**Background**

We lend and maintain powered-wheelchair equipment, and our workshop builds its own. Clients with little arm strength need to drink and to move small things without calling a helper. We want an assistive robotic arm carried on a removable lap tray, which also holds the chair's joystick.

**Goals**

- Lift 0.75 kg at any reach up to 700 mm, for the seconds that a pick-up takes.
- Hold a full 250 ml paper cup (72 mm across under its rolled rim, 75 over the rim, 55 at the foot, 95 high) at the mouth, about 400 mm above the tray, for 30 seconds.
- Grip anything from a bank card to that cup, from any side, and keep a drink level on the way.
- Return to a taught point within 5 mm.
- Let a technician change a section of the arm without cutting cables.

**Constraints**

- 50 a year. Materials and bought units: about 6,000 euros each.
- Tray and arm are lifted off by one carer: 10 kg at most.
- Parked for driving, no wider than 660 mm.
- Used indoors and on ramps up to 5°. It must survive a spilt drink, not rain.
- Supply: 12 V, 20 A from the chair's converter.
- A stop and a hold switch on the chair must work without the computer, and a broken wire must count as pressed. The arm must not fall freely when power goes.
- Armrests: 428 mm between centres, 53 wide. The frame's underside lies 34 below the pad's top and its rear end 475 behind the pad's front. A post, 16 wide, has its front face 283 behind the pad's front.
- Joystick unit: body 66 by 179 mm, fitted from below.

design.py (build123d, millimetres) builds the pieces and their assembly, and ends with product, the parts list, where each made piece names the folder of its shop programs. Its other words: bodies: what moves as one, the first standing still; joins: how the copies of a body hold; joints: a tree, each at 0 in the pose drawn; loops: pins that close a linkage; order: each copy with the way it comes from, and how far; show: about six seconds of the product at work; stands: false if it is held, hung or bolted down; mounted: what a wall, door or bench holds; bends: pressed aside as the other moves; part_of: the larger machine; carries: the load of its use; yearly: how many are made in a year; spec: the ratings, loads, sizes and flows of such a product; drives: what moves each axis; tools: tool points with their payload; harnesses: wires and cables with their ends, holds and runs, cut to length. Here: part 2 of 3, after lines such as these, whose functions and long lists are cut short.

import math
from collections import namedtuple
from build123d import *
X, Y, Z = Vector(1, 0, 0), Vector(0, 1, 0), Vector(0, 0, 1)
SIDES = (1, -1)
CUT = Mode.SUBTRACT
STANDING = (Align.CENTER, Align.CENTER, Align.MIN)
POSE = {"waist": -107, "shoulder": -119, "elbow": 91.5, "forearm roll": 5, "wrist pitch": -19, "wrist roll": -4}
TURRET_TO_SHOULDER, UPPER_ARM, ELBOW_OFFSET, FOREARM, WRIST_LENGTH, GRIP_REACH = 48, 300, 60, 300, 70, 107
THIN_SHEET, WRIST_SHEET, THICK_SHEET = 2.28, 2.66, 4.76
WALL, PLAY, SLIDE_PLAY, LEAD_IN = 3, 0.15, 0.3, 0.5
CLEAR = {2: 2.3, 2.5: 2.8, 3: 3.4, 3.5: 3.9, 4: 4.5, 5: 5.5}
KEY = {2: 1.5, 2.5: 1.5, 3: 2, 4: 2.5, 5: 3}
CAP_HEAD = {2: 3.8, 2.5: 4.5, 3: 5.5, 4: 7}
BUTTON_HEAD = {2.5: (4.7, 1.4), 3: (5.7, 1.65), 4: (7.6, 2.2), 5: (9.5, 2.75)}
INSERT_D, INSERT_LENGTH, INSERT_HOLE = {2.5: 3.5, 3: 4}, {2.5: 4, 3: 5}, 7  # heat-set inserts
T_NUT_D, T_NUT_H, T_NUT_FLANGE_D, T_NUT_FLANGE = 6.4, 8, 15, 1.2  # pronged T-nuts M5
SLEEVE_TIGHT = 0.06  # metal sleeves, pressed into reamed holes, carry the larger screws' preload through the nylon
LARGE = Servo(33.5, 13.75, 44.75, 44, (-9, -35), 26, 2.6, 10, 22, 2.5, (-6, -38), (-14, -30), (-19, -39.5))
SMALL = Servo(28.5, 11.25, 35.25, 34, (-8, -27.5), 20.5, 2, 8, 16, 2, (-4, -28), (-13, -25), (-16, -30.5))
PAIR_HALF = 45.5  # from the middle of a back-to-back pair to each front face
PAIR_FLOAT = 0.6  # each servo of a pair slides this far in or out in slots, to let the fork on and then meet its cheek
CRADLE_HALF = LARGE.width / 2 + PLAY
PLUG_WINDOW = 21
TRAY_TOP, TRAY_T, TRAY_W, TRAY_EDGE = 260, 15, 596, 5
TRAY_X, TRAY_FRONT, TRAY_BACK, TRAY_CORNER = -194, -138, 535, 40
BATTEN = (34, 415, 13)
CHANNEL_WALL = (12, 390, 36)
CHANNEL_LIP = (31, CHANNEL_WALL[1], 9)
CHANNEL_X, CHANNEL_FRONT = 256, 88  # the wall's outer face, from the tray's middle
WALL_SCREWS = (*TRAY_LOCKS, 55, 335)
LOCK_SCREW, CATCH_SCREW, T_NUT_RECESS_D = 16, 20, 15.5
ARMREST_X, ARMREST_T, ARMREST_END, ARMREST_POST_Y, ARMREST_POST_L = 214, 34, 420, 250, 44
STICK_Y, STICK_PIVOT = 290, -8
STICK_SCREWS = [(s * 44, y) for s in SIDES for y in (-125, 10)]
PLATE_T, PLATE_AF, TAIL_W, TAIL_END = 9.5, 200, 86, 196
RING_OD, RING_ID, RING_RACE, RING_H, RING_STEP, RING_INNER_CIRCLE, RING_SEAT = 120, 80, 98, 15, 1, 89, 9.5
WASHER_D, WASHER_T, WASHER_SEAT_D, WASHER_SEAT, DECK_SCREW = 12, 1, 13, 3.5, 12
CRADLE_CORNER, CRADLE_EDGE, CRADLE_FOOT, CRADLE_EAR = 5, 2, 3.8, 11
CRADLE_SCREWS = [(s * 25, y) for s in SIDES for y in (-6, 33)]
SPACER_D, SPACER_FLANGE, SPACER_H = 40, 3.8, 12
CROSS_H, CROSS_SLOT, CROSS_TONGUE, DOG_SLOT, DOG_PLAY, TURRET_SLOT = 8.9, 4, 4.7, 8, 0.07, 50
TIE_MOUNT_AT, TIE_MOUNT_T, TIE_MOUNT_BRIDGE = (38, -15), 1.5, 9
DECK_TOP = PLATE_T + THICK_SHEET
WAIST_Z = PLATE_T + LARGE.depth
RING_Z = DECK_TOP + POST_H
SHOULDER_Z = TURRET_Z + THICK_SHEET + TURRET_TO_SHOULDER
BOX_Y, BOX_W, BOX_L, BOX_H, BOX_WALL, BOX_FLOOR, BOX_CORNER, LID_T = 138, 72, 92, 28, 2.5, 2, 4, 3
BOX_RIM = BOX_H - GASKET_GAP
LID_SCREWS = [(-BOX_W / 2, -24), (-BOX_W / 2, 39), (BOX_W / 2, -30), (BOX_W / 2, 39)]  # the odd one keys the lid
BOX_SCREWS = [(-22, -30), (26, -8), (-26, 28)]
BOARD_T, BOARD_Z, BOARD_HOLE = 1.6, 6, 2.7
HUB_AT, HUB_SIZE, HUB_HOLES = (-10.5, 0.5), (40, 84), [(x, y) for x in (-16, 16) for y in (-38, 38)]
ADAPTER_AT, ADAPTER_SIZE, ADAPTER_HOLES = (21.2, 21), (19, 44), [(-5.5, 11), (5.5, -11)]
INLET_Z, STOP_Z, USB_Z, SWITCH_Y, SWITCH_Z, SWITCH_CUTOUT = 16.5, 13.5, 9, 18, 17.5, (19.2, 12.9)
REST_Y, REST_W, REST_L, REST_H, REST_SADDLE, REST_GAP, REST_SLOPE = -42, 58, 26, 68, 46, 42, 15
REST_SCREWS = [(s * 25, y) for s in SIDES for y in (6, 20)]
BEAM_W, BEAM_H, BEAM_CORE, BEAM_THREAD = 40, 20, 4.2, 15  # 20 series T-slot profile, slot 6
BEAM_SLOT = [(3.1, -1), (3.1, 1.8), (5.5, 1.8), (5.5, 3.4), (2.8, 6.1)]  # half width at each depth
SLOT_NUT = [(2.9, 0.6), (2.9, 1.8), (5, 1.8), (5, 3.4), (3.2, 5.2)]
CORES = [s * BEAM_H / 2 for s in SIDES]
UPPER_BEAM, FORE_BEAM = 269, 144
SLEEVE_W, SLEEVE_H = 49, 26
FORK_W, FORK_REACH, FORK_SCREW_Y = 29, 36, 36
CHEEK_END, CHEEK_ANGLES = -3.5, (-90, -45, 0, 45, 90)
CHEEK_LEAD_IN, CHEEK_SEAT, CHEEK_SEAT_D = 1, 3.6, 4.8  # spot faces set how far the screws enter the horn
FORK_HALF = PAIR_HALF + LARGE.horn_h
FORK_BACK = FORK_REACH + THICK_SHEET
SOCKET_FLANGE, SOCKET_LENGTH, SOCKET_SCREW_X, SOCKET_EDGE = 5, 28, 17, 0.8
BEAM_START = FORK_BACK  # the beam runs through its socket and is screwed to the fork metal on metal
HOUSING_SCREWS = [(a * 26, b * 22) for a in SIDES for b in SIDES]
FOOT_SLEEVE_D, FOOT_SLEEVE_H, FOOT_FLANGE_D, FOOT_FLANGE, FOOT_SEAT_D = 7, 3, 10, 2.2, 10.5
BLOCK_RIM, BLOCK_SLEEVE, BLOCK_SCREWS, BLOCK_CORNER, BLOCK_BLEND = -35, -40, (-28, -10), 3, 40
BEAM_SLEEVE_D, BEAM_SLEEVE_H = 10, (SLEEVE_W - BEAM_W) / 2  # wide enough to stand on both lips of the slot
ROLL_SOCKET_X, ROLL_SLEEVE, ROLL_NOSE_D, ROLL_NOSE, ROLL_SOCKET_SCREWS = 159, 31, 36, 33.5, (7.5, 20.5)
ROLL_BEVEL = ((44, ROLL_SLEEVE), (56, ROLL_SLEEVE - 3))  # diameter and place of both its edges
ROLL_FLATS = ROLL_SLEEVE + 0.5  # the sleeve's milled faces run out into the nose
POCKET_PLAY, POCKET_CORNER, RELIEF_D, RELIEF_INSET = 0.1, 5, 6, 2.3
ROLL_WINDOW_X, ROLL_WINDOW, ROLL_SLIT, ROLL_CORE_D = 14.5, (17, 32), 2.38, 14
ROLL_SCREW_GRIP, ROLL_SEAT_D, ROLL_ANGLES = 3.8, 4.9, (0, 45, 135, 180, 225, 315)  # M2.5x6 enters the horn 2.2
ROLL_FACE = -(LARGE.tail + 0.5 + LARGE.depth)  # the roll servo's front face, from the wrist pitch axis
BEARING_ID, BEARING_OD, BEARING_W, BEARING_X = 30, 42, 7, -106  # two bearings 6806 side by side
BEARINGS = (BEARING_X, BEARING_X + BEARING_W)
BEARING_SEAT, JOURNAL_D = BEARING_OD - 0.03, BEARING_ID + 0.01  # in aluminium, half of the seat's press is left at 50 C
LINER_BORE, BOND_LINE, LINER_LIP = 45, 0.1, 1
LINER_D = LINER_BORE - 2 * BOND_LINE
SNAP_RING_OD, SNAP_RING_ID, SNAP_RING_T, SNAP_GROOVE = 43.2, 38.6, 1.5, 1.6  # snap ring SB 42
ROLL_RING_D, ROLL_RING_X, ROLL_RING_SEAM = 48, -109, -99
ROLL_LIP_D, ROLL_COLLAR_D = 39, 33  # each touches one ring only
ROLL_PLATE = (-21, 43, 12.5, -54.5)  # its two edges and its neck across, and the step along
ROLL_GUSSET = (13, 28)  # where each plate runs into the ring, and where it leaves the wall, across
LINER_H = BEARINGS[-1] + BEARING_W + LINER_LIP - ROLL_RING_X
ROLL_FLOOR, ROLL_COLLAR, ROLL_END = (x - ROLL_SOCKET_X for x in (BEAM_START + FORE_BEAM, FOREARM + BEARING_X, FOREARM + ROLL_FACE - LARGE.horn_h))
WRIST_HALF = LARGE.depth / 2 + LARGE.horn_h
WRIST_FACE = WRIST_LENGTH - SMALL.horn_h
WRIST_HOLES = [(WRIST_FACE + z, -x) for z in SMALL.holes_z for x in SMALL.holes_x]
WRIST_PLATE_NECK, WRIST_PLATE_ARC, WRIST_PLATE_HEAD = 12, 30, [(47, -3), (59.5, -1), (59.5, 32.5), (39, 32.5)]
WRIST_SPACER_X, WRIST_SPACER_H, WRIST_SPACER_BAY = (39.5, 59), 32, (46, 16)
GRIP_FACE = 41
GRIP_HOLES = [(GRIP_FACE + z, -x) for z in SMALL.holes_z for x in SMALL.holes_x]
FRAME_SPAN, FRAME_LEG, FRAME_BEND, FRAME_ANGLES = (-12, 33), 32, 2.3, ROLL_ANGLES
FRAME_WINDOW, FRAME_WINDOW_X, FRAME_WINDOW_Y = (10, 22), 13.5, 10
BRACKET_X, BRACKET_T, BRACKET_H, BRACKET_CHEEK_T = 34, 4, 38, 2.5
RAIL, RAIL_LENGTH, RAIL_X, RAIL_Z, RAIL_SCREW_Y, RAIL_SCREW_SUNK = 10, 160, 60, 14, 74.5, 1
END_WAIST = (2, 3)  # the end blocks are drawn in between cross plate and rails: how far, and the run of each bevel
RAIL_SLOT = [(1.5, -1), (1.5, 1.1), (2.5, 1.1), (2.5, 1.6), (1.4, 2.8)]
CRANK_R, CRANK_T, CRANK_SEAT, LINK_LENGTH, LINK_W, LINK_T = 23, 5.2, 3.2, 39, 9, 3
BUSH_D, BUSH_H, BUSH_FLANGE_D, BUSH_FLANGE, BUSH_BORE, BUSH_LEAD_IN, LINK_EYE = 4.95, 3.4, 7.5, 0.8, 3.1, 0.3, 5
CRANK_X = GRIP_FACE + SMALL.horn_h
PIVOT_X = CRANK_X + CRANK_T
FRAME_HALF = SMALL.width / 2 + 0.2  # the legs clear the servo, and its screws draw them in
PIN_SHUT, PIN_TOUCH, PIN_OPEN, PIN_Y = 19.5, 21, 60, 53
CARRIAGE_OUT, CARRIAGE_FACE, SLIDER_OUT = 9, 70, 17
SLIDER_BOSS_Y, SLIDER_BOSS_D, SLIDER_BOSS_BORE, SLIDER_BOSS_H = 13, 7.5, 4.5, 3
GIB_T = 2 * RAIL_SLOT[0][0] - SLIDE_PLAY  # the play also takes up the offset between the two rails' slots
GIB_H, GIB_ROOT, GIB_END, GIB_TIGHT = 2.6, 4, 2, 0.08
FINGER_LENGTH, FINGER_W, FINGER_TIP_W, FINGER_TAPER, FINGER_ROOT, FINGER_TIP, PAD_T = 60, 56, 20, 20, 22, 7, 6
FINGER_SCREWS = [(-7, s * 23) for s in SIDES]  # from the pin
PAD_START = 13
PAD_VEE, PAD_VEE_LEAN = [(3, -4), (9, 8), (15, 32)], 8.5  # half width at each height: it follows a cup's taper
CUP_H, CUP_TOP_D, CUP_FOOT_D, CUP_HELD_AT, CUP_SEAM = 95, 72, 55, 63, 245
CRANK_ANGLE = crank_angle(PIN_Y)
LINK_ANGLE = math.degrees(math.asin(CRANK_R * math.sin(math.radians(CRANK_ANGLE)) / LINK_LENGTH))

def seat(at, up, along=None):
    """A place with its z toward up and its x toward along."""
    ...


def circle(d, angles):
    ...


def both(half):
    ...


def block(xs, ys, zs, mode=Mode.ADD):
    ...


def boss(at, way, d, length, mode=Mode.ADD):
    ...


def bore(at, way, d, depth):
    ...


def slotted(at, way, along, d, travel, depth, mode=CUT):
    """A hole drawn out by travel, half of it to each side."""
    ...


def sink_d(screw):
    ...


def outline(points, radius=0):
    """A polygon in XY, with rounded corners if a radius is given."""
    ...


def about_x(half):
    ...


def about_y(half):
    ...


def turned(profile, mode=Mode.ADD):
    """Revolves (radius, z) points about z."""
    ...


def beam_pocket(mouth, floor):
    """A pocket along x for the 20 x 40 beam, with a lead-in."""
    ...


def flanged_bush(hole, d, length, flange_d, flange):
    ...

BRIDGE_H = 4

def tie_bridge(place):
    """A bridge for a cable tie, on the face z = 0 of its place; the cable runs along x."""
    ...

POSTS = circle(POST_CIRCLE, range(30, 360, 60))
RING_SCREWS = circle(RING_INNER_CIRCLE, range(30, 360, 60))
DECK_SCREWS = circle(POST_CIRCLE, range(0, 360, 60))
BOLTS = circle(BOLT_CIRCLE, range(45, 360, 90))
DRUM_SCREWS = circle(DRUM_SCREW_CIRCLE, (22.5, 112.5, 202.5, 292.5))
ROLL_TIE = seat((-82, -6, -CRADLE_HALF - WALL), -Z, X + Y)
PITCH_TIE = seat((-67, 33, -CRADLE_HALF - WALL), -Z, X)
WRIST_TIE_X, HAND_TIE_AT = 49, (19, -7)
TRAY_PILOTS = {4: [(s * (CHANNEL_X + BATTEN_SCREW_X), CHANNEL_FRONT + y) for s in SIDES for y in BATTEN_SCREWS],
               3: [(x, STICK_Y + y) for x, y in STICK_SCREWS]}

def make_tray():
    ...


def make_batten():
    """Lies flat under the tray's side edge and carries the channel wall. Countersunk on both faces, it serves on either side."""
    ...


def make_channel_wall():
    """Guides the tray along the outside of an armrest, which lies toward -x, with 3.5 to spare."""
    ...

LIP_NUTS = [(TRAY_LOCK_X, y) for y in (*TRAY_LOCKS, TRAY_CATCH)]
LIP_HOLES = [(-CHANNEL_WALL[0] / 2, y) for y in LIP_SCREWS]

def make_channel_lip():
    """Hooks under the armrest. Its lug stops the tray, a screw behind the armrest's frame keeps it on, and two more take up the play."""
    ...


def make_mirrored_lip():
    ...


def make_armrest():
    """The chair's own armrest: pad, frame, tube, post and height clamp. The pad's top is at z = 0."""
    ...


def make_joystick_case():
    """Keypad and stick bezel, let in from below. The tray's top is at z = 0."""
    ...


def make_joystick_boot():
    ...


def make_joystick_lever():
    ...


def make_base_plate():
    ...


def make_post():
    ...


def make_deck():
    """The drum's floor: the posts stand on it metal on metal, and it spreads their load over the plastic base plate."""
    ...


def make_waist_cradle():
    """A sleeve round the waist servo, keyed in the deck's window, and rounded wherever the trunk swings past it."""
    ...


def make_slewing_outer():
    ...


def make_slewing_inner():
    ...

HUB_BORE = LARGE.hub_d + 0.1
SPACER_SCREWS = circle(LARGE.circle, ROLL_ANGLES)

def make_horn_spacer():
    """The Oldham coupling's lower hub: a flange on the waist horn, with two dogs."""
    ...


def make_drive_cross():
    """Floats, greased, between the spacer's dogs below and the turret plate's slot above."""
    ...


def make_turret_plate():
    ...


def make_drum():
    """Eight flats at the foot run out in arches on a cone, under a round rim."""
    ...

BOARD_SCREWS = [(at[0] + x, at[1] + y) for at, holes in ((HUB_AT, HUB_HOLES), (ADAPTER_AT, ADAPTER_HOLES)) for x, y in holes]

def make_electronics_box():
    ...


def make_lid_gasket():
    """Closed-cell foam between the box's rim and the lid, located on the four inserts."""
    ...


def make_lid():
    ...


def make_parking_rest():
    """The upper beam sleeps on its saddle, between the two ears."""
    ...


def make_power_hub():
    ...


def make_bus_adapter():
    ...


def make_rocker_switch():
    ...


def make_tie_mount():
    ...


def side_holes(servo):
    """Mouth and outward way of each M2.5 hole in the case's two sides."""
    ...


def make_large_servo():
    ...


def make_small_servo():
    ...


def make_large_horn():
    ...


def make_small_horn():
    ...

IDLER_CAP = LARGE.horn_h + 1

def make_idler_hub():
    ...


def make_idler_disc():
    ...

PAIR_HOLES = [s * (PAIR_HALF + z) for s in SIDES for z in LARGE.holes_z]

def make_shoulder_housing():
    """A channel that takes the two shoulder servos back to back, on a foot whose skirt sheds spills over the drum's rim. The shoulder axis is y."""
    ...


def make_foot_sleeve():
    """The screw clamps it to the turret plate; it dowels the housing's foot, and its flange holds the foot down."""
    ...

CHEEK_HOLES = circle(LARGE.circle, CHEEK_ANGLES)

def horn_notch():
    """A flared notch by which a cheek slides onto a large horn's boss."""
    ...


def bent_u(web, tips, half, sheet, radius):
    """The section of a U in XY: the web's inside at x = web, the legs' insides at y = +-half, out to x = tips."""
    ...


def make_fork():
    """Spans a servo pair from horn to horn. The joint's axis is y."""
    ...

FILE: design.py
def make_fork_socket():
    """Flares from the beam to the fork's full width, with an open pocket between its gussets."""
    wide, narrow = FORK_HALF + 1, SLEEVE_W / 2
    with BuildPart() as socket:
        extrude(outline(about_x([(0, wide), (SOCKET_FLANGE, wide), (SOCKET_LENGTH - 3, narrow + 2), (SOCKET_LENGTH, narrow + 2)]), 1), SLEEVE_H / 2, both=True)
        chamfer(socket.edges().filter_by(Plane.XY), SOCKET_EDGE)
        beam_pocket(SOCKET_LENGTH, 0)
        for s in SIDES:
            block((SOCKET_FLANGE, SOCKET_LENGTH - 4), (s * narrow, s * (wide + 1)), both(BEAM_H / 2), CUT)
            bore((0, s * FORK_SCREW_Y, 0), X, CLEAR[4], SOCKET_FLANGE)
        bore((SOCKET_SCREW_X, -narrow, 0), Y, CLEAR[5], SLEEVE_W)
    return socket.part


def slot_outline(slot, face):
    """A T-slot in a face that lies that far up the y axis."""
    return outline(about_y([(half, face - depth) for half, depth in slot]))


def beam_section():
    with BuildSketch() as sketch:
        RectangleRounded(BEAM_W, BEAM_H, 1.5)
        for s, core in zip(SIDES, CORES):
            for angle in (0, 180, -90 * s):
                add(Pos(core, 0) * Rot(0, 0, angle) * slot_outline(BEAM_SLOT, BEAM_H / 2), mode=CUT)
            with Locations((core, 0)):
                Circle(BEAM_CORE / 2, mode=CUT)
        add(outline(about_y([(2.7, -8.2), (2.7, -6.2), (6.1, -2.8), (6.1, 2.8), (2.7, 6.2), (2.7, 8.2)])), mode=CUT)
    return sketch.sketch


def beam(length):
    with BuildPart() as profile:
        extrude(Plane.YZ * beam_section(), length)
        for core in CORES:
            bore((0, core, 0), X, 5, BEAM_THREAD)
    return profile.part


def make_upper_beam():
    return beam(UPPER_BEAM)


def make_forearm_beam():
    return beam(FORE_BEAM)


def make_slot_nut():
    """The beam's face is z = 0 and its slot runs along x."""
    with BuildPart() as nut:
        extrude(Plane.YZ * slot_outline(SLOT_NUT, 0), 5, both=True)
        Hole(5 / 2)
    return nut.part


def make_elbow_block():
    """A saddle on the upper beam that widens into a cup for the tails of the elbow pair, toward -z."""
    long, wide, floor = CRADLE_HALF + WALL, PAIR_HALF + PAIR_FLOAT + WALL, LARGE.tail - ELBOW_OFFSET
    narrow, high, beam_end = SLEEVE_W / 2, BEAM_H / 2, BEAM_START + UPPER_BEAM - UPPER_ARM
    with BuildPart() as elbow:
        with BuildSketch(Plane.XY.offset(-high)):
            with BuildLine():
                for s in SIDES:
                    RadiusArc((-long, s * (wide - BLOCK_CORNER)), (BLOCK_SLEEVE, s * narrow), s * BLOCK_BLEND)
                Line((-long, wide - BLOCK_CORNER), (-long, BLOCK_CORNER - wide))
                Line((BLOCK_SLEEVE, narrow), (BLOCK_SLEEVE, -narrow))
            make_face()
        extrude(amount=WALL, dir=-Z)
        extrude(Plane.XY.offset(-high) * outline(about_x([(long, wide), (BLOCK_CORNER - long, wide), (-long, wide - BLOCK_CORNER)])), BLOCK_RIM + high)
        block((BLOCK_SLEEVE, long), both(narrow), both(high))
        extrude(Plane.YZ.offset(long) * outline(about_y([(wide, -high), (narrow, high)])), -2 * WALL)
        chamfer(elbow.faces().sort_by(Axis.X)[-1].edges(), 1)
        saddle = about_y([(BEAM_W / 2 + PLAY, -high), (BEAM_W / 2 + PLAY, high - LEAD_IN), (BEAM_W / 2 + PLAY + LEAD_IN, high)])
        extrude(Plane.YZ.offset(BLOCK_SLEEVE) * outline(saddle), beam_end - BLOCK_SLEEVE, mode=CUT)
        block(both(CRADLE_HALF), both(PAIR_HALF + PAIR_FLOAT), (floor, BLOCK_RIM), CUT)
        chamfer(elbow.faces().sort_by(Axis.Z)[0].inner_wires()[0].edges(), LEAD_IN)
        block((0, long), both(PLUG_WINDOW / 2), (floor - 4, BLOCK_RIM), CUT)
        for y in PAIR_HOLES:
            slotted((-long, y, -ELBOW_OFFSET - LARGE.holes_x[1]), X, Y, CLEAR[2.5], 2 * PAIR_FLOAT, 2 * long)
        for x in BLOCK_SCREWS:
            bore((x, -wide, 0), Y, BEAM_SLEEVE_D, 2 * wide)
    return elbow.part


def make_beam_sleeve():
    """Pressed through the elbow block on to the beam, to which its screw clamps it; it dowels the block."""
    with BuildPart() as sleeve:
        Cylinder((BEAM_SLEEVE_D + SLEEVE_TIGHT) / 2, BEAM_SLEEVE_H, align=STANDING)
        chamfer(sleeve.edges().filter_by(GeomType.CIRCLE), BUSH_LEAD_IN)
        Hole(CLEAR[5] / 2)
    return sleeve.part


POCKET_HALF = (BEAM_W / 2 + POCKET_PLAY, BEAM_H / 2 + POCKET_PLAY)
RELIEFS = [(a * (POCKET_HALF[0] - RELIEF_INSET), b * (POCKET_HALF[1] - RELIEF_INSET)) for a in SIDES for b in SIDES]
ROLL_SCREWS = circle(LARGE.circle, ROLL_ANGLES)
# Diameter and place of each turned edge, from the journal's root back to the sleeve
ROLL_STEPS = [(JOURNAL_D, ROLL_COLLAR), (ROLL_COLLAR_D, ROLL_COLLAR), (ROLL_COLLAR_D, ROLL_NOSE), (ROLL_NOSE_D, ROLL_NOSE), (ROLL_NOSE_D, ROLL_SLEEVE), *ROLL_BEVEL]


def sleeve_outline():
    return outline(about_x([(s * SLEEVE_W / 2, SLEEVE_H / 2) for s in SIDES]), 2)


def pocket_outline(more=0):
    return outline(about_x([(s * (POCKET_HALF[0] + more), POCKET_HALF[1] + more) for s in SIDES]), POCKET_CORNER + more)


def roll_window():
    return outline(about_x([(ROLL_WINDOW_X + s * ROLL_WINDOW[0] / 2, ROLL_WINDOW[1] / 2) for s in SIDES]), POCKET_CORNER)


def make_roll_socket():
    """A sleeve on the forearm beam, slit so that its screws draw both cheeks in, in one with the roll bearings' journal, which seats on the horn."""
    profile = [(0, ROLL_END), (JOURNAL_D - 2 * LEAD_IN, ROLL_END), (JOURNAL_D, ROLL_END - LEAD_IN), *ROLL_STEPS, (ROLL_BEVEL[-1][0], 0), (0, 0)]
    with BuildPart() as socket:
        revolve(outline([(x, d / 2) for d, x in profile]), Axis.X)
        extrude(Plane.YZ * (outline(about_x([(s * SLEEVE_W, SLEEVE_W) for s in SIDES])) - sleeve_outline()), ROLL_FLATS, mode=CUT)
        bore((0, 0, 0), X, HUB_BORE, ROLL_END)
        chamfer(socket.faces().sort_by(Axis.X)[-1].inner_wires()[0].edges(), LEAD_IN)
        bore((0, 0, 0), X, ROLL_CORE_D, ROLL_END - ROLL_SCREW_GRIP)
        for y, z in ROLL_SCREWS:
            bore((0, y, z), X, CLEAR[2.5], ROLL_END)
            bore((0, y, z), X, ROLL_SEAT_D, ROLL_END - ROLL_SCREW_GRIP)
        for y, z in RELIEFS:
            bore((0, y, z), X, RELIEF_D, ROLL_FLOOR)
        extrude(Plane.YZ * pocket_outline(), ROLL_FLOOR, mode=CUT)
        extrude(Plane.YZ * pocket_outline(LEAD_IN), LEAD_IN, taper=45, mode=CUT)
        extrude(roll_window(), SLEEVE_H, both=True, mode=CUT)
        block((0, ROLL_WINDOW_X), both(ROLL_SLIT / 2), both(SLEEVE_H), CUT)
        for x in ROLL_SOCKET_SCREWS:
            bore((x, -SLEEVE_W / 2, 0), Y, CLEAR[5], SLEEVE_W)
    return socket.part


def make_bearing_liner():
    """The metal seat of both roll bearings, with their shoulder and the snap ring's groove. Its mouth is z = 0."""
    with BuildPart() as liner:
        Cylinder(LINER_D / 2, LINER_H, align=STANDING)
        chamfer(liner.edges().sort_by(Axis.Z)[-1], BUSH_LEAD_IN)
        Hole(ROLL_LIP_D / 2)
        bore((0, 0, 0), Z, BEARING_SEAT, LINER_H - LINER_LIP)
        chamfer(liner.faces().sort_by(Axis.Z)[0].inner_wires()[0].edges(), LEAD_IN)
        bore((0, 0, BEARING_X - ROLL_RING_X), -Z, SNAP_RING_OD, SNAP_GROOVE)
    return liner.part


def bearing_ring(inside, outside):
    with BuildPart() as ring:
        Cylinder(outside / 2, BEARING_W, align=STANDING)
        Hole(inside / 2)
        chamfer(ring.edges().filter_by(GeomType.CIRCLE), 0.3)
    return ring.part


def make_snap_ring():
    with BuildPart() as ring:
        Cylinder(SNAP_RING_OD / 2, SNAP_RING_T, align=STANDING)
        Hole(SNAP_RING_ID / 2)
        block((0, SNAP_RING_OD), both(3), (0, SNAP_RING_T), CUT)
    return ring.part


def make_roll_housing():
    """Two plates that join the roll servo to the pitch servo, on a wall with a ring for the liner of the roll bearings, which take the bending."""
    wall = BEARINGS[-1] + BEARING_W
    near, far, neck, step = ROLL_PLATE
    gussets = [(wall, ROLL_GUSSET[1]), *[(ROLL_RING_SEAM + 1, s * ROLL_GUSSET[0]) for s in SIDES]]
    with BuildPart() as housing:
        for s, end in ((1, LARGE.holes_x[0] + 5), (-1, LARGE.holes_x[1] + 4)):
            plate = outline([(wall, near), (end - 4, near), (end, near + 4), (end, neck), (step, neck), (step, far - 2), (step - 2, far), (wall, far), *gussets])
            extrude(Plane.XY.offset(s * CRADLE_HALF) * plate, s * WALL)
        block((wall, ROLL_FACE - PLAY), (near, far), both(CRADLE_HALF))
        boss((ROLL_RING_X, 0, 0), X, ROLL_RING_D, ROLL_FACE - PLAY - ROLL_RING_X)
        bore((ROLL_RING_X, 0, 0), X, LINER_BORE, LINER_H)
        bore((wall, 0, 0), X, BEARING_ID + 1, ROLL_FACE - wall)
        with Locations(seat((ROLL_RING_SEAM, 0, 0), X)):
            Torus(ROLL_RING_D / 2 + 0.6, 1, mode=CUT)
        chamfer(housing.faces().sort_by(Axis.X)[0].edges(), BUSH_LEAD_IN)
        holes = [*[(ROLL_FACE - z, -x) for x in LARGE.holes_x for z in LARGE.holes_z],
                 *[(x, -LARGE.depth / 2 - z) for x in LARGE.holes_x for z in LARGE.holes_z]]
        with Locations(*holes):
            Hole(CLEAR[2.5] / 2)
        tie_bridge(ROLL_TIE)
        tie_bridge(PITCH_TIE)
    return housing.part


# ================================================================ wrist and gripper
def wrist_plate_outline():
    half = FORK_W / 2
    with BuildSketch() as sketch:
        with BuildLine():
            Polyline((WRIST_PLATE_NECK, half), (CHEEK_END, half), (CHEEK_END, -half), (WRIST_PLATE_NECK, -half), *WRIST_PLATE_HEAD)
            RadiusArc(WRIST_PLATE_HEAD[-1], (WRIST_PLATE_NECK, half), WRIST_PLATE_ARC)
        make_face()
        fillet([v for v in sketch.vertices() if abs(v.X - WRIST_PLATE_NECK) > 1], 3)
        add(horn_notch(), mode=CUT)
        with Locations((25, 3)):
            RectangleRounded(10, 7, 1.5, mode=CUT)
        with Locations(*CHEEK_HOLES, *WRIST_HOLES):
            Circle(CLEAR[2.5] / 2, mode=CUT)
    return sketch.sketch


def make_wrist_plate():
    with BuildPart() as plate:
        extrude(wrist_plate_outline(), WRIST_SHEET / 2, both=True)
    return plate.part


def make_wrist_spacer():
    """Fills the gap between a wrist plate and the small servo, with a bay for the plug and a bridge for its lead's tie."""
    (back, front), (bay_x, bay_h), half = WRIST_SPACER_X, WRIST_SPACER_BAY, WRIST_SPACER_H / 2
    with BuildPart() as spacer:
        plan = outline(about_x([(front, half), (back, half), (back, bay_h / 2), (bay_x, bay_h / 2)]), 2)
        bridge = outline(about_y([(4.5, 0), (4.5, -BRIDGE_H)])) - outline(about_y([(2, 0), (2, -BRIDGE_H / 2)]))
        for sketch in (Pos(0, -SMALL.socket[0]) * plan, Pos(WRIST_TIE_X, 0) * bridge):
            extrude(sketch, (WRIST_HALF - SMALL.width / 2) / 2, both=True)
        with Locations(*WRIST_HOLES):
            Hole(CLEAR[2.5] / 2)
    return spacer.part


FRAME_HUB_D = SMALL.hub_d + 0.3
FRAME_HORN_HOLES = [(y, z) for z, y in circle(SMALL.circle, FRAME_ANGLES)]


def make_gripper_frame():
    """A U from the wrist horn to both sides of the gripper servo, with windows for its plugs."""
    with BuildPart() as frame:
        extrude(Plane.XY.offset(FRAME_SPAN[0]) * bent_u(THIN_SHEET, FRAME_LEG, FRAME_HALF, THIN_SHEET, FRAME_BEND), FRAME_SPAN[1] - FRAME_SPAN[0])
        bore((0, 0, 0), X, FRAME_HUB_D, THIN_SHEET)
        for y, z in FRAME_HORN_HOLES:
            bore((0, y, z), X, CLEAR[2], THIN_SHEET)
        for x, z in GRIP_HOLES:
            bore((x, -SMALL.width, z), Y, CLEAR[2.5], 2 * SMALL.width)
        for s in SIDES:
            block((0, FRAME_WINDOW_X), (s * FRAME_WINDOW_Y, s * SMALL.width), FRAME_WINDOW, CUT)
    return frame.part


BRACKET_CHEEK = FRAME_HALF + THIN_SHEET + PLAY
HAND_TIE = seat((HAND_TIE_AT[0], -BRACKET_CHEEK - BRACKET_CHEEK_T, HAND_TIE_AT[1]), -Y, X)


def make_rail_bracket():
    """A cross plate on two gusseted cheeks; its end blocks seat the rails and stop the carriages."""
    end, high, stop, rails = RAIL_LENGTH / 2, BRACKET_H / 2, PIN_OPEN + CARRIAGE_OUT, RAIL_X - RAIL / 2
    back, (deep, run) = BRACKET_X + BRACKET_T, END_WAIST
    with BuildPart() as bracket:
        block((BRACKET_X, BRACKET_X + BRACKET_T), both(end), both(high))
        block((0, rails), both(SMALL.width / 2 + 0.3), (-SMALL.nose - 0.3, high), CUT)
        for s in SIDES:
            cheek = s * (BRACKET_CHEEK + BRACKET_CHEEK_T)
            block((FRAME_WINDOW_X - 0.7, BRACKET_X + BRACKET_T), (s * BRACKET_CHEEK, cheek), (-high, FRAME_SPAN[1]))
            for z in (-high, high - WALL):
                extrude(Plane.XY.offset(z) * outline([(FRAME_WINDOW_X + 1, cheek), (BRACKET_X, cheek), (BRACKET_X, s * stop)]), WALL)
                extrude(Plane.XY.offset(z) * outline([(BRACKET_X, s * 30), (rails, s * 50), (rails, s * end), (BRACKET_X, s * end)]), WALL)
            block((BRACKET_X, rails), (s * stop, s * end), both(high))
            block((rails - SLIDE_PLAY, rails), (s * stop, s * end), both(RAIL_Z - RAIL / 2), CUT)
            block((rails - WALL, rails + RAIL), (s * (PIN_OPEN + SLIDER_OUT), s * end), both(RAIL_Z - RAIL / 2 - PLAY))
            block((BRACKET_X + BRACKET_T, rails - 6), (s * stop, s * end), both(8), CUT)
            for t in SIDES:
                waist = outline([(back, t * high), (back + run, t * (high - deep)), (rails - 2 * run, t * (high - deep)), (rails - run, t * high)])
                extrude(Plane.XZ.offset(-s * stop) * waist, s * (stop - end), mode=CUT)
                bore((BRACKET_X, s * RAIL_SCREW_Y, t * RAIL_Z), X, CLEAR[3], rails - BRACKET_X)
                bore((BRACKET_X, s * RAIL_SCREW_Y, t * RAIL_Z), X, CAP_HEAD[3] + 0.5, RAIL_SCREW_SUNK)
            bore((BRACKET_X, s * PIN_Y, 0), X, BUSH_FLANGE_D + 1.5, BRACKET_T)  # lets a key reach the carriage's pin
        for x, z in GRIP_HOLES:
            bore((x, -SMALL.width, z), Y, CLEAR[2.5], 2 * SMALL.width)
        tie_bridge(HAND_TIE)
    return bracket.part


def rail_section():
    with BuildSketch() as sketch:
        RectangleRounded(RAIL, RAIL, 0.8)
        for angle in range(0, 360, 90):
            add(Rot(0, 0, angle) * slot_outline(RAIL_SLOT, RAIL / 2), mode=CUT)
    return sketch.sketch


RAIL_HOLE = 3.2


def make_rail():
    with BuildPart() as rail:
        extrude(Plane.YZ * rail_section(), RAIL_LENGTH / 2, both=True)
        with Locations(*[(s * RAIL_SCREW_Y, 0) for s in SIDES]):
            Hole(RAIL_HOLE / 2)
    return rail.part


CRANK_SCREWS = circle(SMALL.circle, range(45, 360, 90))


def make_crank():
    with BuildPart() as crank:
        with BuildSketch():
            Circle(12)
            add(outline(about_x([(CRANK_R + 1.5, 4.2), (4, 11.3), (-4, 11.3), (-CRANK_R - 1.5, 4.2)])))
            with Locations((CRANK_R, 0), (-CRANK_R, 0)):
                Circle(LINK_W / 2)
                Circle(INSERT_D[3] / 2, mode=CUT)
            Circle(SMALL.hub_d / 2 + PLAY, mode=CUT)
        extrude(amount=CRANK_T)
        for x, y in CRANK_SCREWS:
            bore((x, y, 0), Z, CLEAR[2], CRANK_T)
            bore((x, y, CRANK_SEAT), Z, CAP_HEAD[2] + 0.5, CRANK_T)
    return crank.part


def make_link():
    with BuildPart() as link:
        with BuildSketch():
            SlotCenterPoint((LINK_LENGTH / 2, 0), (LINK_LENGTH, 0), LINK_W)
            with Locations((0, 0), (LINK_LENGTH, 0)):
                Circle(LINK_EYE / 2, mode=CUT)
        extrude(amount=LINK_T)
    return link.part


def make_pivot_bush():
    """The screw clamps the bush, and the link turns on it under the flange."""
    return flanged_bush(BUSH_BORE, BUSH_D, BUSH_H, BUSH_FLANGE_D, BUSH_FLANGE)


CARRIAGE_BACK = RAIL_X + RAIL / 2 + SLIDE_PLAY
SLIDER_HALF = RAIL_Z - RAIL / 2 - SLIDE_PLAY
GIB_SPAN = (GIB_END - PIN_SHUT, SLIDER_OUT - GIB_END)


def gib_outline():
    """A strip as long as the slider, on a shorter root."""
    return outline([(-PIN_SHUT, GIB_H), (-PIN_SHUT, 0), (GIB_SPAN[0], 0), (GIB_SPAN[0], -GIB_ROOT),
                    (GIB_SPAN[1], -GIB_ROOT), (GIB_SPAN[1], 0), (SLIDER_OUT, 0), (SLIDER_OUT, GIB_H)])


def make_gib():
    with BuildPart() as gib:
        extrude(gib_outline(), GIB_T / 2, both=True)
    return gib.part


def make_carriage():
    """Runs between the rails with an acetal gib in each; its pin is at y = 0."""
    span = (-PIN_SHUT, CARRIAGE_OUT)
    with BuildPart() as carriage:
        face = outline(about_x([(span[1], BRACKET_H / 2), (0, FINGER_W / 2), (PAD_T - PIN_TOUCH, FINGER_W / 2), (span[0], BRACKET_H / 2)]), 2)
        extrude(Plane.YZ.offset(CARRIAGE_BACK) * face, CARRIAGE_FACE - CARRIAGE_BACK)
        block((RAIL_X - RAIL / 2, CARRIAGE_BACK), (-PIN_SHUT, SLIDER_OUT), both(SLIDER_HALF))
        for s in SIDES:
            block([RAIL_X + x for x in both((GIB_T - GIB_TIGHT) / 2)], GIB_SPAN, (s * SLIDER_HALF, s * (SLIDER_HALF - GIB_ROOT)), CUT)
        boss((CARRIAGE_BACK, SLIDER_BOSS_Y, 0), X, SLIDER_BOSS_D, SLIDER_BOSS_H)
        bore((CARRIAGE_BACK, SLIDER_BOSS_Y, 0), X, SLIDER_BOSS_BORE, SLIDER_BOSS_H)
        boss((PIVOT_X + BUSH_H, 0, 0), X, LINK_W, RAIL)
        bore((PIVOT_X + BUSH_H, 0, 0), X, INSERT_D[3], INSERT_HOLE)
        for y, z in FINGER_SCREWS:
            bore((CARRIAGE_BACK, y, z), X, CLEAR[3], RAIL)
    return carriage.part

def paddle(start, inset=0):
    half, tip = FINGER_W / 2 - inset, FINGER_LENGTH - inset
    return outline(about_x([(start, half), (tip - FINGER_TAPER, half), (tip, FINGER_TIP_W / 2 - inset)]), 2)


def make_finger():
    """A wedge-shaped paddle: its root is x = 0 and its gripping face z = 0."""
    with BuildPart() as finger:
        extrude(paddle(0), FINGER_ROOT)
        extrude(Plane.XZ * outline([(5, FINGER_ROOT), (FINGER_LENGTH, FINGER_TIP), (FINGER_LENGTH, FINGER_ROOT)]), FINGER_W, both=True, mode=CUT)
        for y, z in FINGER_SCREWS:
            bore((0, z, y + PIN_TOUCH - PAD_T), X, INSERT_D[3], INSERT_HOLE)
    return finger.part


def pad_outline():
    """A cup beds along both edges of the V and cannot swing; thin things are pinched by the flat round it."""
    with BuildSketch() as sketch:
        add(paddle(PAD_START, 1))
        add(Pos(GRIP_REACH - CARRIAGE_FACE, 0) * Rot(0, 0, -PAD_VEE_LEAN) * outline(about_y(PAD_VEE), 2), mode=CUT)
    return sketch.sketch


def make_grip_pad():
    with BuildPart() as pad:
        extrude(pad_outline(), PAD_T / 2, both=True)
    return pad.part


def make_cup():
    top, foot = CUP_TOP_D / 2, CUP_FOOT_D / 2
    with BuildPart() as cup:
        turned([(0, 5), (foot - 0.2, 5), (foot - 0.6, 0), (foot, 0), (top, CUP_H - 1), (top - 0.6, CUP_H - 1), (foot - 0.1, 5.6), (0, 5.6)])
        with Locations((0, 0, CUP_H - 1.3)):
            Torus(top + 0.4, 1.3)
        lap = outline([(foot - 0.3, 0), (foot + 0.3, 0), (top + 0.3, CUP_H - 2), (top - 0.3, CUP_H - 2)])
        revolve(Rot(0, 0, CUP_SEAM) * (Plane.XZ * lap), Axis.Z, 8)
    return cup.part


# ================================================================ standard parts
def key_socket(top, across, depth):
    with BuildSketch() as sketch:
        RegularPolygon(across / 2, 6, major_radius=False)
    extrude(Plane.XY.offset(top) * sketch.sketch, -depth, mode=CUT)


def make_cap_screw(d, length):
    with BuildPart() as screw:
        r = CAP_HEAD[d] / 2
        turned([(0, -length), (d / 2, -length), (d / 2, 0), (r, 0), (r, 0.9 * d), (r - 0.1 * d, d), (0, d)])
        key_socket(d, 0.78 * d, 0.55 * d)
    return screw.part


def make_button_screw(d, length):
    across, high = BUTTON_HEAD[d]
    with BuildPart() as screw:
        with BuildSketch(Plane.XZ):
            with BuildLine():
                Polyline((0.42 * d, high), (0, high), (0, -length), (d / 2, -length), (d / 2, 0), (across / 2, 0), (across / 2, 0.15 * high))
                RadiusArc((across / 2, 0.15 * high), (0.42 * d, high), -0.7 * across)
            make_face()
        revolve(axis=Axis.Z)
        key_socket(high, KEY[d], 0.6 * high)
    return screw.part


def make_sunk_screw(d, length):
    r = sink_d(d) / 2
    with BuildPart() as screw:
        turned([(0, -length), (d / 2, -length), (d / 2, d / 2 - r), (r, 0), (0, 0)])
        key_socket(0, KEY[d], 0.4 * d)
    return screw.part


def make_washer_screw(d, length, washer_d, washer_t):
    """The captive washer bears on z = 0."""
    with BuildPart() as screw:
        add(Pos(0, 0, washer_t) * make_button_screw(d, length))
        Cylinder(washer_d / 2, washer_t, align=STANDING)
    return screw.part


def make_wood_screw(d, length):
    with BuildPart() as screw:
        turned([(0, -length), (d / 2, 1.2 * d - length), (d / 2, -d / 2), (d, 0), (0, 0)])
        key_socket(0, 2, 1.2)
    return screw.part


def make_tapping_screw():
    with BuildPart() as screw:
        turned([(0, -9.5), (0.3, -9.5), (1.45, -7.2), (1.45, 0), (2.75, 0), (2.75, 1.4), (1.8, 2.4), (0, 2.4)])
        key_socket(2.4, 2, 1.2)
    return screw.part


def make_thumb_screw():
    with BuildPart() as screw:
        turned([(0, -8), (1.5, -8), (1.5, 0), (3.5, 0), (3.5, 2), (2.5, 3), (2.5, 6), (6, 7), (6, 11.5), (0, 11.5)])
        with PolarLocations(6.2, 18):
            Hole(0.6)
    return screw.part


def make_insert(d):
    with BuildPart() as insert:
        boss((0, 0, 0), -Z, INSERT_D[d], INSERT_LENGTH[d])
        Hole(d / 2)
    return insert.part


def make_lock_screw(length):
    with BuildPart() as screw:
        turned([(0, -length), (2, -length), (2.5, 0.5 - length), (2.5, 0), (8, 0), (8, 3), (7.5, 3.5), (0, 3.5)])
        with PolarLocations(8.2, 24):
            Hole(0.6)
    return screw.part


def make_t_nut():
    foot = T_NUT_FLANGE - T_NUT_H
    with BuildPart() as nut:
        boss((0, 0, foot), Z, T_NUT_D, T_NUT_H)
        boss((0, 0, 0), Z, T_NUT_FLANGE_D, T_NUT_FLANGE)
        Hole(5 / 2)
    return nut.part


def make_lock_nut():
    with BuildPart() as nut:
        with BuildSketch():
            RegularPolygon(2.75, 6, major_radius=False)
        extrude(amount=2.4)
        Cylinder(2.5, 4, align=STANDING)
        Hole(3 / 2)
    return nut.part


BASE = Pos(0, 0, TRAY_TOP)
TRAY = BASE * Pos(TRAY_X, 0, 0)
STICK = TRAY * Pos(0, STICK_Y, 0)
BOX = BASE * Pos(0, BOX_Y, PLATE_T)
TURRET = BASE * Pos(0, 0, SHOULDER_Z) * Rot(0, 0, POSE["waist"] - 90)
TABLE = TURRET * Pos(0, 0, -TURRET_TO_SHOULDER)
UPPER = TURRET * Rot(0, POSE["shoulder"] - 90, 0)
ELBOW = UPPER * Pos(UPPER_ARM, 0, -ELBOW_OFFSET)
FORE = ELBOW * Rot(0, POSE["elbow"] + 90, 0)
FRONT = FORE * Pos(FOREARM, 0, 0) * Rot(POSE["forearm roll"] + 180, 0, 0)
WRIST = FRONT * Rot(0, POSE["wrist pitch"], 0)
HAND = WRIST * Pos(WRIST_LENGTH, 0, 0) * Rot(POSE["wrist roll"], 0, 0)
CRANK = HAND * Rot(CRANK_ANGLE, 0, 0) * seat((CRANK_X, 0, 0), X, Y)
JAWS = {"left": HAND, "right": HAND * Rot(180, 0, 0)}


def point(frame, *at):
    return [round(v, 4) for v in (frame * Pos(*at)).position]


def way(frame, direction):
    return [round(v, 7) for v in (frame * Pos(direction)).position - frame.position]


def pair(frame, nose):
    return [frame * seat((0, s * PAIR_HALF, 0), Y * s, nose) for s in SIDES]


WAIST_SERVO = BASE * seat((0, 0, WAIST_Z), Z, -Y)
SHOULDER_SERVOS, ELBOW_SERVOS = pair(TURRET, Z), pair(ELBOW, -Z)
ROLL_SERVO = FRONT * seat((ROLL_FACE, 0, 0), -X, -Y)
PITCH_SERVO = FRONT * seat((0, -LARGE.depth / 2, 0), -Y, X)
WRIST_SERVO = WRIST * seat((WRIST_FACE, 0, 0), X, -Z)
GRIP_SERVO = HAND * seat((GRIP_FACE, 0, 0), X, -Z)
IDLER = seat((0, LARGE.depth / 2, 0), Y, X)
SWITCH = BOX * seat((BOX_W / 2, SWITCH_Y, SWITCH_Z), X, Y)
TIE_MOUNT = BASE * seat((*TIE_MOUNT_AT, DECK_TOP), Z, (-1, -1, 0))

# ================================================================ where each copy goes
# label: (piece, body, places). The copies of a piece are numbered in this order.
FITTED = {}


def fit(label, piece, body, *places):
    FITTED[label] = (piece, body, places)


def pattern(frame, points, z, out=Z):
    return [frame * seat((x, y, z), out) for x, y in points]


def case_screws(place, servo, grip, keep=lambda at: True):
    """Screws into a servo's sides, through that much material."""
    return [place * seat(at + out * grip, out) for at, out in side_holes(servo) if keep(at)]


def cheek_screws(frame, half):
    return [frame * seat((x, s * half, z), Y * s) for s in SIDES for x, z in CHEEK_HOLES]


def fit_slot_screws(label, body, frame, stations, screw="Button screw M5x10"):
    fit(f"{label} nuts", "Slot nut", body, *[frame * seat((x, s * BEAM_W / 2, 0), Y * s, X) for s in SIDES for x in stations])
    fit(f"{label} screws", screw, body, *[frame * seat((x, s * SLEEVE_W / 2, 0), Y * s) for s in SIDES for x in stations])


# Tray
fit("armrests", "Armrest", "base", *[TRAY * Pos(s * ARMREST_X, 0, -TRAY_T) for s in SIDES])
fit("tray", "Tray", "base", TRAY)
CHANNELS = [TRAY * Pos(s * CHANNEL_X, CHANNEL_FRONT, -TRAY_T) for s in SIDES]
for k, (s, channel, lip) in enumerate(zip(SIDES, CHANNELS, ("Channel lip", "Mirrored lip"))):
    wall_t, wall_length, wall_h = CHANNEL_WALL
    nuts, underside = [(s * x, y) for x, y in LIP_NUTS], -wall_h - CHANNEL_LIP[2]
    fit(f"batten {k}", "Batten", "base", channel * seat((s * BATTEN[0] / 2, BATTEN[1] / 2, -BATTEN[2] / 2), Z * s, X * s))
    fit(f"wall {k}", "Channel wall", "base", channel * seat((-s * wall_t / 2, wall_length / 2, -wall_h / 2), Z, X * s))
    fit(f"lip {k}", lip, "base", channel * Pos(0, 0, -wall_h))
    fit(f"wall {k} screws", "Wood screw 3.5x30", "base", *[channel * seat((-s * wall_t, y, -BATTEN[2] / 2), -X * s) for y in WALL_SCREWS])
    fit(f"lip {k} screws", "Wood screw 3.5x30", "base", *pattern(channel, [(s * x, y) for x, y in LIP_HOLES], underside, -Z))
    fit(f"lock {k} nuts", "T-nut", "base", *pattern(channel, nuts, -wall_h - T_NUT_FLANGE))
    fit(f"lock {k} screws", "Tray lock screw", "base", *pattern(channel, nuts[:-1], -ARMREST_T - LOCK_SCREW, -Z))
    fit(f"catch {k} screw", "Tray catch screw", "base", *pattern(channel, nuts[-1:], underside, -Z))
fit("batten screws", "Wood screw 4x25", "base", *pattern(TRAY, TRAY_PILOTS[4], -TRAY_T - BATTEN[2], -Z))
fit("joystick", "Joystick case", "base", STICK)
fit("boot", "Joystick boot", "base", STICK)
fit("lever", "Joystick lever", "stick", STICK)
fit("joystick screws", "Wood screw 3x12", "base", *pattern(STICK, STICK_SCREWS, -TRAY_T - WALL, -Z))

# Base
fit("plate", "Base plate", "base", BASE)
fit("bolts", "Sunk screw M5x25", "base", *pattern(BASE, BOLTS, PLATE_T))
fit("bolt nuts", "T-nut", "base", *pattern(BASE, BOLTS, -TRAY_T, -Z))
fit("deck", "Deck", "base", BASE * Pos(0, 0, PLATE_T))
fit("deck screws", "Washer screw", "base", *pattern(BASE, DECK_SCREWS, WASHER_SEAT, -Z))
fit("posts", "Post", "base", *pattern(BASE, POSTS, DECK_TOP))
fit("post screws", "Cap screw M4x16", "base", *pattern(BASE, POSTS, PLATE_T, -Z))
fit("tie mount", "Tie mount", "base", TIE_MOUNT)
fit("tie mount screw", "Button screw M3x6", "base", TIE_MOUNT * Pos(0, 0, TIE_MOUNT_T))
fit("cradle", "Waist cradle", "base", BASE * Pos(0, 0, PLATE_T))
fit("cradle screws", "Button screw M4x8", "base", *pattern(BASE, CRADLE_SCREWS, DECK_TOP + CRADLE_FOOT))
fit("waist servo", "Large servo", "base", WAIST_SERVO)
fit("waist horn", "Large horn", "turret", TURRET * Pos(0, 0, WAIST_Z - SHOULDER_Z))
fit("waist case screws", "Case screw", "base", *case_screws(WAIST_SERVO, LARGE, PLAY + WALL))
fit("outer ring", "Slewing outer ring", "base", BASE * Pos(0, 0, RING_Z))
fit("ring screws", "Cap screw M4x20", "base", *pattern(BASE, POSTS, RING_Z + RING_SEAT))
fit("drum", "Drum", "base", BASE * Pos(0, 0, PLATE_T))
fit("drum inserts", "Insert M3", "base", *pattern(BASE, DRUM_SCREWS, PLATE_T, -Z))
fit("drum screws", "Sunk screw M3x16", "base", *pattern(BASE, DRUM_SCREWS, 0, -Z))

# Electronics box
fit("box", "Electronics box", "base", BOX)
fit("box screws", "Tapping screw", "base", *pattern(BOX, BOX_SCREWS, BOX_FLOOR))
fit("lid inserts", "Insert M3", "base", *pattern(BOX, LID_SCREWS, BOX_H))
fit("board inserts", "Insert M2.5", "base", *pattern(BOX, BOARD_SCREWS, BOARD_Z))
fit("hub", "Power hub", "base", BOX * Pos(*HUB_AT, BOARD_Z))
fit("adapter", "Bus adapter", "base", BOX * Pos(*ADAPTER_AT, BOARD_Z))
fit("board screws", "Button screw M2.5x6", "base", *pattern(BOX, BOARD_SCREWS, BOARD_Z + BOARD_T))
fit("switch", "Power switch", "base", SWITCH)
fit("gasket", "Lid gasket", "base", BOX * Pos(0, 0, BOX_RIM))
fit("lid", "Lid", "base", BOX * Pos(0, 0, BOX_H))
fit("thumb screws", "Thumb screw", "base", *pattern(BOX, LID_SCREWS, BOX_H + LID_T))
REST = BOX * Pos(0, REST_Y, BOX_H + LID_T)
fit("rest", "Parking rest", "base", REST)
fit("rest inserts", "Insert M3", "base", *pattern(REST, REST_SCREWS, 0, -Z))
fit("rest screws", "Button screw M3x8", "base", *pattern(REST, REST_SCREWS, -LID_T, -Z))

# Turret
fit("inner ring", "Slewing inner ring", "turret", TURRET * Pos(0, 0, RING_Z - SHOULDER_Z))
SPACER = TURRET * seat((0, 0, WAIST_Z + LARGE.horn_h - SHOULDER_Z), Z, Y)
fit("spacer", "Horn spacer", "turret", SPACER)
fit("spacer screws", "Cap screw M2.5x6", "turret", *pattern(SPACER, SPACER_SCREWS, SPACER_FLANGE))
fit("cross", "Drive cross", "turret", SPACER * seat((0, 0, SPACER_H - CROSS_SLOT), Z, Y))
fit("turret plate", "Turret plate", "turret", TABLE * Pos(0, 0, -THICK_SHEET))
fit("turret screws", "Sunk screw M4x12", "turret", *pattern(TABLE, RING_SCREWS, 0))
fit("housing", "Shoulder housing", "turret", TURRET)
fit("foot sleeves", "Foot sleeve", "turret", *pattern(TABLE, HOUSING_SCREWS, 0))
fit("housing screws", "Button screw M4x10", "turret", *pattern(TABLE, HOUSING_SCREWS, FOOT_SLEEVE_H + FOOT_FLANGE))
fit("shoulder servo", "Large servo", "turret", *SHOULDER_SERVOS)
fit("shoulder case screws", "Case screw", "turret", *[p for servo in SHOULDER_SERVOS for p in case_screws(servo, LARGE, PLAY + WALL)])

# Upper arm and rear forearm start alike: horns, fork, socket and beam
for joint, link, frame, profile in (("shoulder", "upper arm", UPPER, "Upper beam"), ("elbow", "rear forearm", FORE, "Forearm beam")):
    fit(f"{joint} horn", "Large horn", link, *pair(frame, X))
    fit(f"{joint} fork", "Fork", link, frame)
    fit(f"{joint} horn screws", "Cap screw M2.5x6", link, *cheek_screws(frame, FORK_HALF + CHEEK_SEAT))
    fit(f"{joint} socket", "Fork socket", link, frame * Pos(FORK_BACK, 0, 0))
    fit(f"{joint} flange screws", "Button screw M4x10", link, *[frame * seat((FORK_BACK + SOCKET_FLANGE, s * FORK_SCREW_Y, 0), X) for s in SIDES])
    fit(f"{joint} beam", profile, link, frame * Pos(BEAM_START, 0, 0))
    fit(f"{joint} end screws", "Button screw M5x16", link, *[frame * seat((FORK_REACH, core, 0), -X) for core in CORES])
    fit_slot_screws(f"{joint} socket", link, frame, [FORK_BACK + SOCKET_SCREW_X])

fit("block", "Elbow block", "upper arm", UPPER * Pos(UPPER_ARM, 0, 0))
fit_slot_screws("block", "upper arm", UPPER, [UPPER_ARM + x for x in BLOCK_SCREWS])
fit("block sleeves", "Beam sleeve", "upper arm", *[UPPER * seat((UPPER_ARM + x, s * BEAM_W / 2, 0), Y * s) for s in SIDES for x in BLOCK_SCREWS])
fit("elbow servo", "Large servo", "upper arm", *ELBOW_SERVOS)
fit("elbow case screws", "Case screw", "upper arm",
    *[p for servo in ELBOW_SERVOS for p in case_screws(servo, LARGE, PLAY + WALL, lambda at: at.X == LARGE.holes_x[1])])

# Forearm roll
fit("roll socket", "Roll socket", "rear forearm", FORE * Pos(ROLL_SOCKET_X, 0, 0))
fit_slot_screws("roll socket", "rear forearm", FORE, [ROLL_SOCKET_X + x for x in ROLL_SOCKET_SCREWS], "Bright screw")
fit("bearing inner", "Roll bearing inner ring", "rear forearm", *[FORE * seat((FOREARM + x, 0, 0), X) for x in BEARINGS])
fit("roll horn", "Large horn", "rear forearm", FORE * seat((FOREARM + ROLL_FACE, 0, 0), -X, Y))
fit("roll horn screws", "Cap screw M2.5x6", "rear forearm", *[FORE * seat((ROLL_SOCKET_X + ROLL_END - ROLL_SCREW_GRIP, y, z), -X) for y, z in ROLL_SCREWS])
fit("liner", "Bearing liner", "front forearm", FRONT * seat((ROLL_RING_X, 0, 0), X))
fit("bearing outer", "Roll bearing outer ring", "front forearm", *[FRONT * seat((x, 0, 0), X) for x in BEARINGS])
fit("snap ring", "Snap ring", "front forearm", FRONT * seat((BEARING_X, 0, 0), -X))
fit("roll housing", "Roll housing", "front forearm", FRONT)
fit("roll servo", "Large servo", "front forearm", ROLL_SERVO)
fit("roll case screws", "Case screw", "front forearm", *case_screws(ROLL_SERVO, LARGE, PLAY + WALL))
fit("pitch servo", "Large servo", "front forearm", PITCH_SERVO)
fit("pitch case screws", "Case screw", "front forearm",
    *case_screws(PITCH_SERVO, LARGE, PLAY + WALL, lambda at: at.Y > 0 or at.X == LARGE.holes_x[1]))
fit("idler hub", "Idler hub", "front forearm", FRONT * IDLER)
fit("idler screw", "Button screw M3x10", "front forearm", FRONT * IDLER * Pos(0, 0, IDLER_CAP))

# Wrist
fit("pitch horn", "Large horn", "wrist", WRIST * seat((0, -LARGE.depth / 2, 0), -Y, X))
fit("idler disc", "Idler disc", "wrist", WRIST * IDLER)
fit("wrist plates", "Wrist plate", "wrist", *[WRIST * seat((0, s * (WRIST_HALF + WRIST_SHEET / 2), 0), -Y, X) for s in SIDES])
fit("pitch horn screws", "Cap screw M2.5x5", "wrist", *cheek_screws(WRIST, WRIST_HALF + WRIST_SHEET))
fit("wrist spacers", "Wrist spacer", "wrist", *[WRIST * seat((0, s * (WRIST_HALF + SMALL.width / 2) / 2, 0), -Y, X) for s in SIDES])
fit("wrist servo", "Small servo", "wrist", WRIST_SERVO)
fit("wrist case screws", "Cap screw M2.5x16", "wrist", *case_screws(WRIST_SERVO, SMALL, WRIST_HALF + WRIST_SHEET - SMALL.width / 2))

# Gripper
fit("wrist horn", "Small horn", "hand", HAND * seat((-SMALL.horn_h, 0, 0), X, Z))
fit("frame", "Gripper frame", "hand", HAND)
fit("frame screws", "Cap screw M2x4", "hand", *[HAND * seat((THIN_SHEET, y, z), X) for y, z in FRAME_HORN_HOLES])
fit("grip servo", "Small servo", "hand", GRIP_SERVO)
fit("bracket", "Rail bracket", "hand", HAND)
fit("grip case screws", "Long case screw", "hand", *case_screws(GRIP_SERVO, SMALL, BRACKET_CHEEK + BRACKET_CHEEK_T - SMALL.width / 2))
fit("rails", "Rail", "hand", *[HAND * seat((RAIL_X, 0, s * RAIL_Z), X, Y) for s in SIDES])
RAIL_SCREWS = [(s * RAIL_SCREW_Y, t * RAIL_Z) for s in SIDES for t in SIDES]
fit("rail screws", "Cap screw M3x35", "hand", *[HAND * seat((BRACKET_X + RAIL_SCREW_SUNK, y, z), -X) for y, z in RAIL_SCREWS])
fit("rail nuts", "Lock nut", "hand", *[HAND * seat((RAIL_X + RAIL / 2, y, z), X, Z) for y, z in RAIL_SCREWS])
fit("grip horn", "Small horn", "crank", CRANK * Pos(0, 0, -SMALL.horn_h))
fit("crank", "Crank", "crank", CRANK)
fit("crank screws", "Cap screw M2x5", "crank", *pattern(CRANK, CRANK_SCREWS, CRANK_SEAT))
CRANK_PINS = {side: jaw * Rot(CRANK_ANGLE, 0, 0) * seat((PIVOT_X, CRANK_R, 0), X, Y) for side, jaw in JAWS.items()}
CARRIAGE_PINS = {side: jaw * seat((PIVOT_X + BUSH_H, PIN_Y, 0), -X) for side, jaw in JAWS.items()}
for s, (side, jaw) in zip(SIDES, JAWS.items()):
    finger = f"{side} finger"
    fit(f"{side} link", "Link", f"{side} link", CRANK_PINS[side] * Pos(0, 0, (BUSH_H - LINK_T) / 2) * Rot(0, 0, -CRANK_ANGLE - LINK_ANGLE))
    for end, link, pin in (("crank", "crank", CRANK_PINS[side]), ("carriage", finger, CARRIAGE_PINS[side])):
        fit(f"{side} {end} insert", "Insert M3", link, pin)
        fit(f"{side} {end} bush", "Pivot bush", link, pin)
        fit(f"{side} {end} screw", "Button screw M3x8", link, pin * Pos(0, 0, BUSH_H + BUSH_FLANGE))
    fit(f"{side} carriage", "Carriage", finger, jaw * Pos(0, PIN_Y, 0))
    fit(f"{side} gibs", "Gib", finger, *[jaw * seat((RAIL_X, PIN_Y, t * SLIDER_HALF), X * t, Y) for t in SIDES])
    fit(finger, "Finger", finger, jaw * seat((CARRIAGE_FACE, PIN_Y - PIN_TOUCH + PAD_T, 0), Y, X))
    fit(f"{side} pad", "Grip pad", finger, jaw * seat((CARRIAGE_FACE, PIN_Y - PIN_TOUCH + PAD_T / 2, 0), Y * s, X))
    fit(f"{finger} inserts", "Insert M3", finger, *[jaw * seat((CARRIAGE_FACE, PIN_Y + y, z), -X) for y, z in FINGER_SCREWS])
    fit(f"{finger} screws", "Button screw M3x8", finger, *[jaw * seat((CARRIAGE_BACK, PIN_Y + y, z), -X) for y, z in FINGER_SCREWS])
GRIP_POINT = point(HAND, GRIP_REACH, 0, 0)
fit("cup", "Paper cup", "cup", Pos(*GRIP_POINT) * Pos(0, 0, -CUP_HELD_AT))


def copies(piece, shape):
    return [place * shape for name, _, places in FITTED.values() if name == piece for place in places]


if __name__ == "__main__":
    assembly = Compound(children=[
        *copies("Armrest", make_armrest()),  # Armrest
        *copies("Tray", make_tray()),  # Tray
        *copies("Batten", make_batten()),  # Batten
        *copies("Channel wall", make_channel_wall()),  # Channel wall
        *copies("Channel lip", make_channel_lip()),  # Channel lip
        *copies("Mirrored lip", make_mirrored_lip()),  # Mirrored lip
        *copies("Joystick case", make_joystick_case()),  # Joystick case
        *copies("Joystick boot", make_joystick_boot()),  # Joystick boot
        *copies("Joystick lever", make_joystick_lever()),  # Joystick lever
        *copies("Base plate", make_base_plate()),  # Base plate
        *copies("Post", make_post()),  # Post
        *copies("Deck", make_deck()),  # Deck
        *copies("Waist cradle", make_waist_cradle()),  # Waist cradle
        *copies("Slewing outer ring", make_slewing_outer()),  # Slewing outer ring
        *copies("Slewing inner ring", make_slewing_inner()),  # Slewing inner ring
        *copies("Horn spacer", make_horn_spacer()),  # Horn spacer
        *copies("Drive cross", make_drive_cross()),  # Drive cross
        *copies("Turret plate", make_turret_plate()),  # Turret plate
        *copies("Drum", make_drum()),  # Drum
        *copies("Electronics box", make_electronics_box()),  # Electronics box
        *copies("Lid gasket", make_lid_gasket()),  # Lid gasket
        *copies("Lid", make_lid()),  # Lid
        *copies("Parking rest", make_parking_rest()),  # Parking rest
        *copies("Power hub", make_power_hub()),  # Power hub
        *copies("Bus adapter", make_bus_adapter()),  # Bus adapter
        *copies("Power switch", make_rocker_switch()),  # Power switch
        *copies("Tie mount", make_tie_mount()),  # Tie mount
        *copies("Large servo", make_large_servo()),  # Large servo
        *copies("Large horn", make_large_horn()),  # Large horn
        *copies("Small servo", make_small_servo()),  # Small servo
        *copies("Small horn", make_small_horn()),  # Small horn
        *copies("Idler hub", make_idler_hub()),  # Idler hub
        *copies("Idler disc", make_idler_disc()),  # Idler disc
        *copies("Shoulder housing", make_shoulder_housing()),  # Shoulder housing
        *copies("Foot sleeve", make_foot_sleeve()),  # Foot sleeve
        *copies("Fork", make_fork()),  # Fork
        *copies("Fork socket", make_fork_socket()),  # Fork socket
        *copies("Upper beam", make_upper_beam()),  # Upper beam
        *copies("Elbow block", make_elbow_block()),  # Elbow block
        *copies("Beam sleeve", make_beam_sleeve()),  # Beam sleeve
        *copies("Forearm beam", make_forearm_beam()),  # Forearm beam
        *copies("Roll socket", make_roll_socket()),  # Roll socket
        *copies("Bearing liner", make_bearing_liner()),  # Bearing liner
        *copies("Roll bearing inner ring", bearing_ring(BEARING_ID, 34)),  # Roll bearing inner ring
        *copies("Roll bearing outer ring", bearing_ring(34.06, BEARING_OD)),  # Roll bearing outer ring
        *copies("Roll housing", make_roll_housing()),  # Roll housing
        *copies("Snap ring", make_snap_ring()),  # Snap ring
        *copies("Wrist plate", make_wrist_plate()),  # Wrist plate
        *copies("Wrist spacer", make_wrist_spacer()),  # Wrist spacer
        *copies("Gripper frame", make_gripper_frame()),  # Gripper frame
        *copies("Rail bracket", make_rail_bracket()),  # Rail bracket
        *copies("Rail", make_rail()),  # Rail
        *copies("Crank", make_crank()),  # Crank
        *copies("Link", make_link()),  # Link
        *copies("Pivot bush", make_pivot_bush()),  # Pivot bush
        *copies("Carriage", make_carriage()),  # Carriage
        *copies("Gib", make_gib()),  # Gib
        *copies("Finger", make_finger()),  # Finger
        *copies("Grip pad", make_grip_pad()),  # Grip pad
        *copies("Paper cup", make_cup()),  # Paper cup
        *copies("Slot nut", make_slot_nut()),  # Slot nut
        *copies("Cap screw M2x4", make_cap_screw(2, 4)),  # Cap screw M2x4
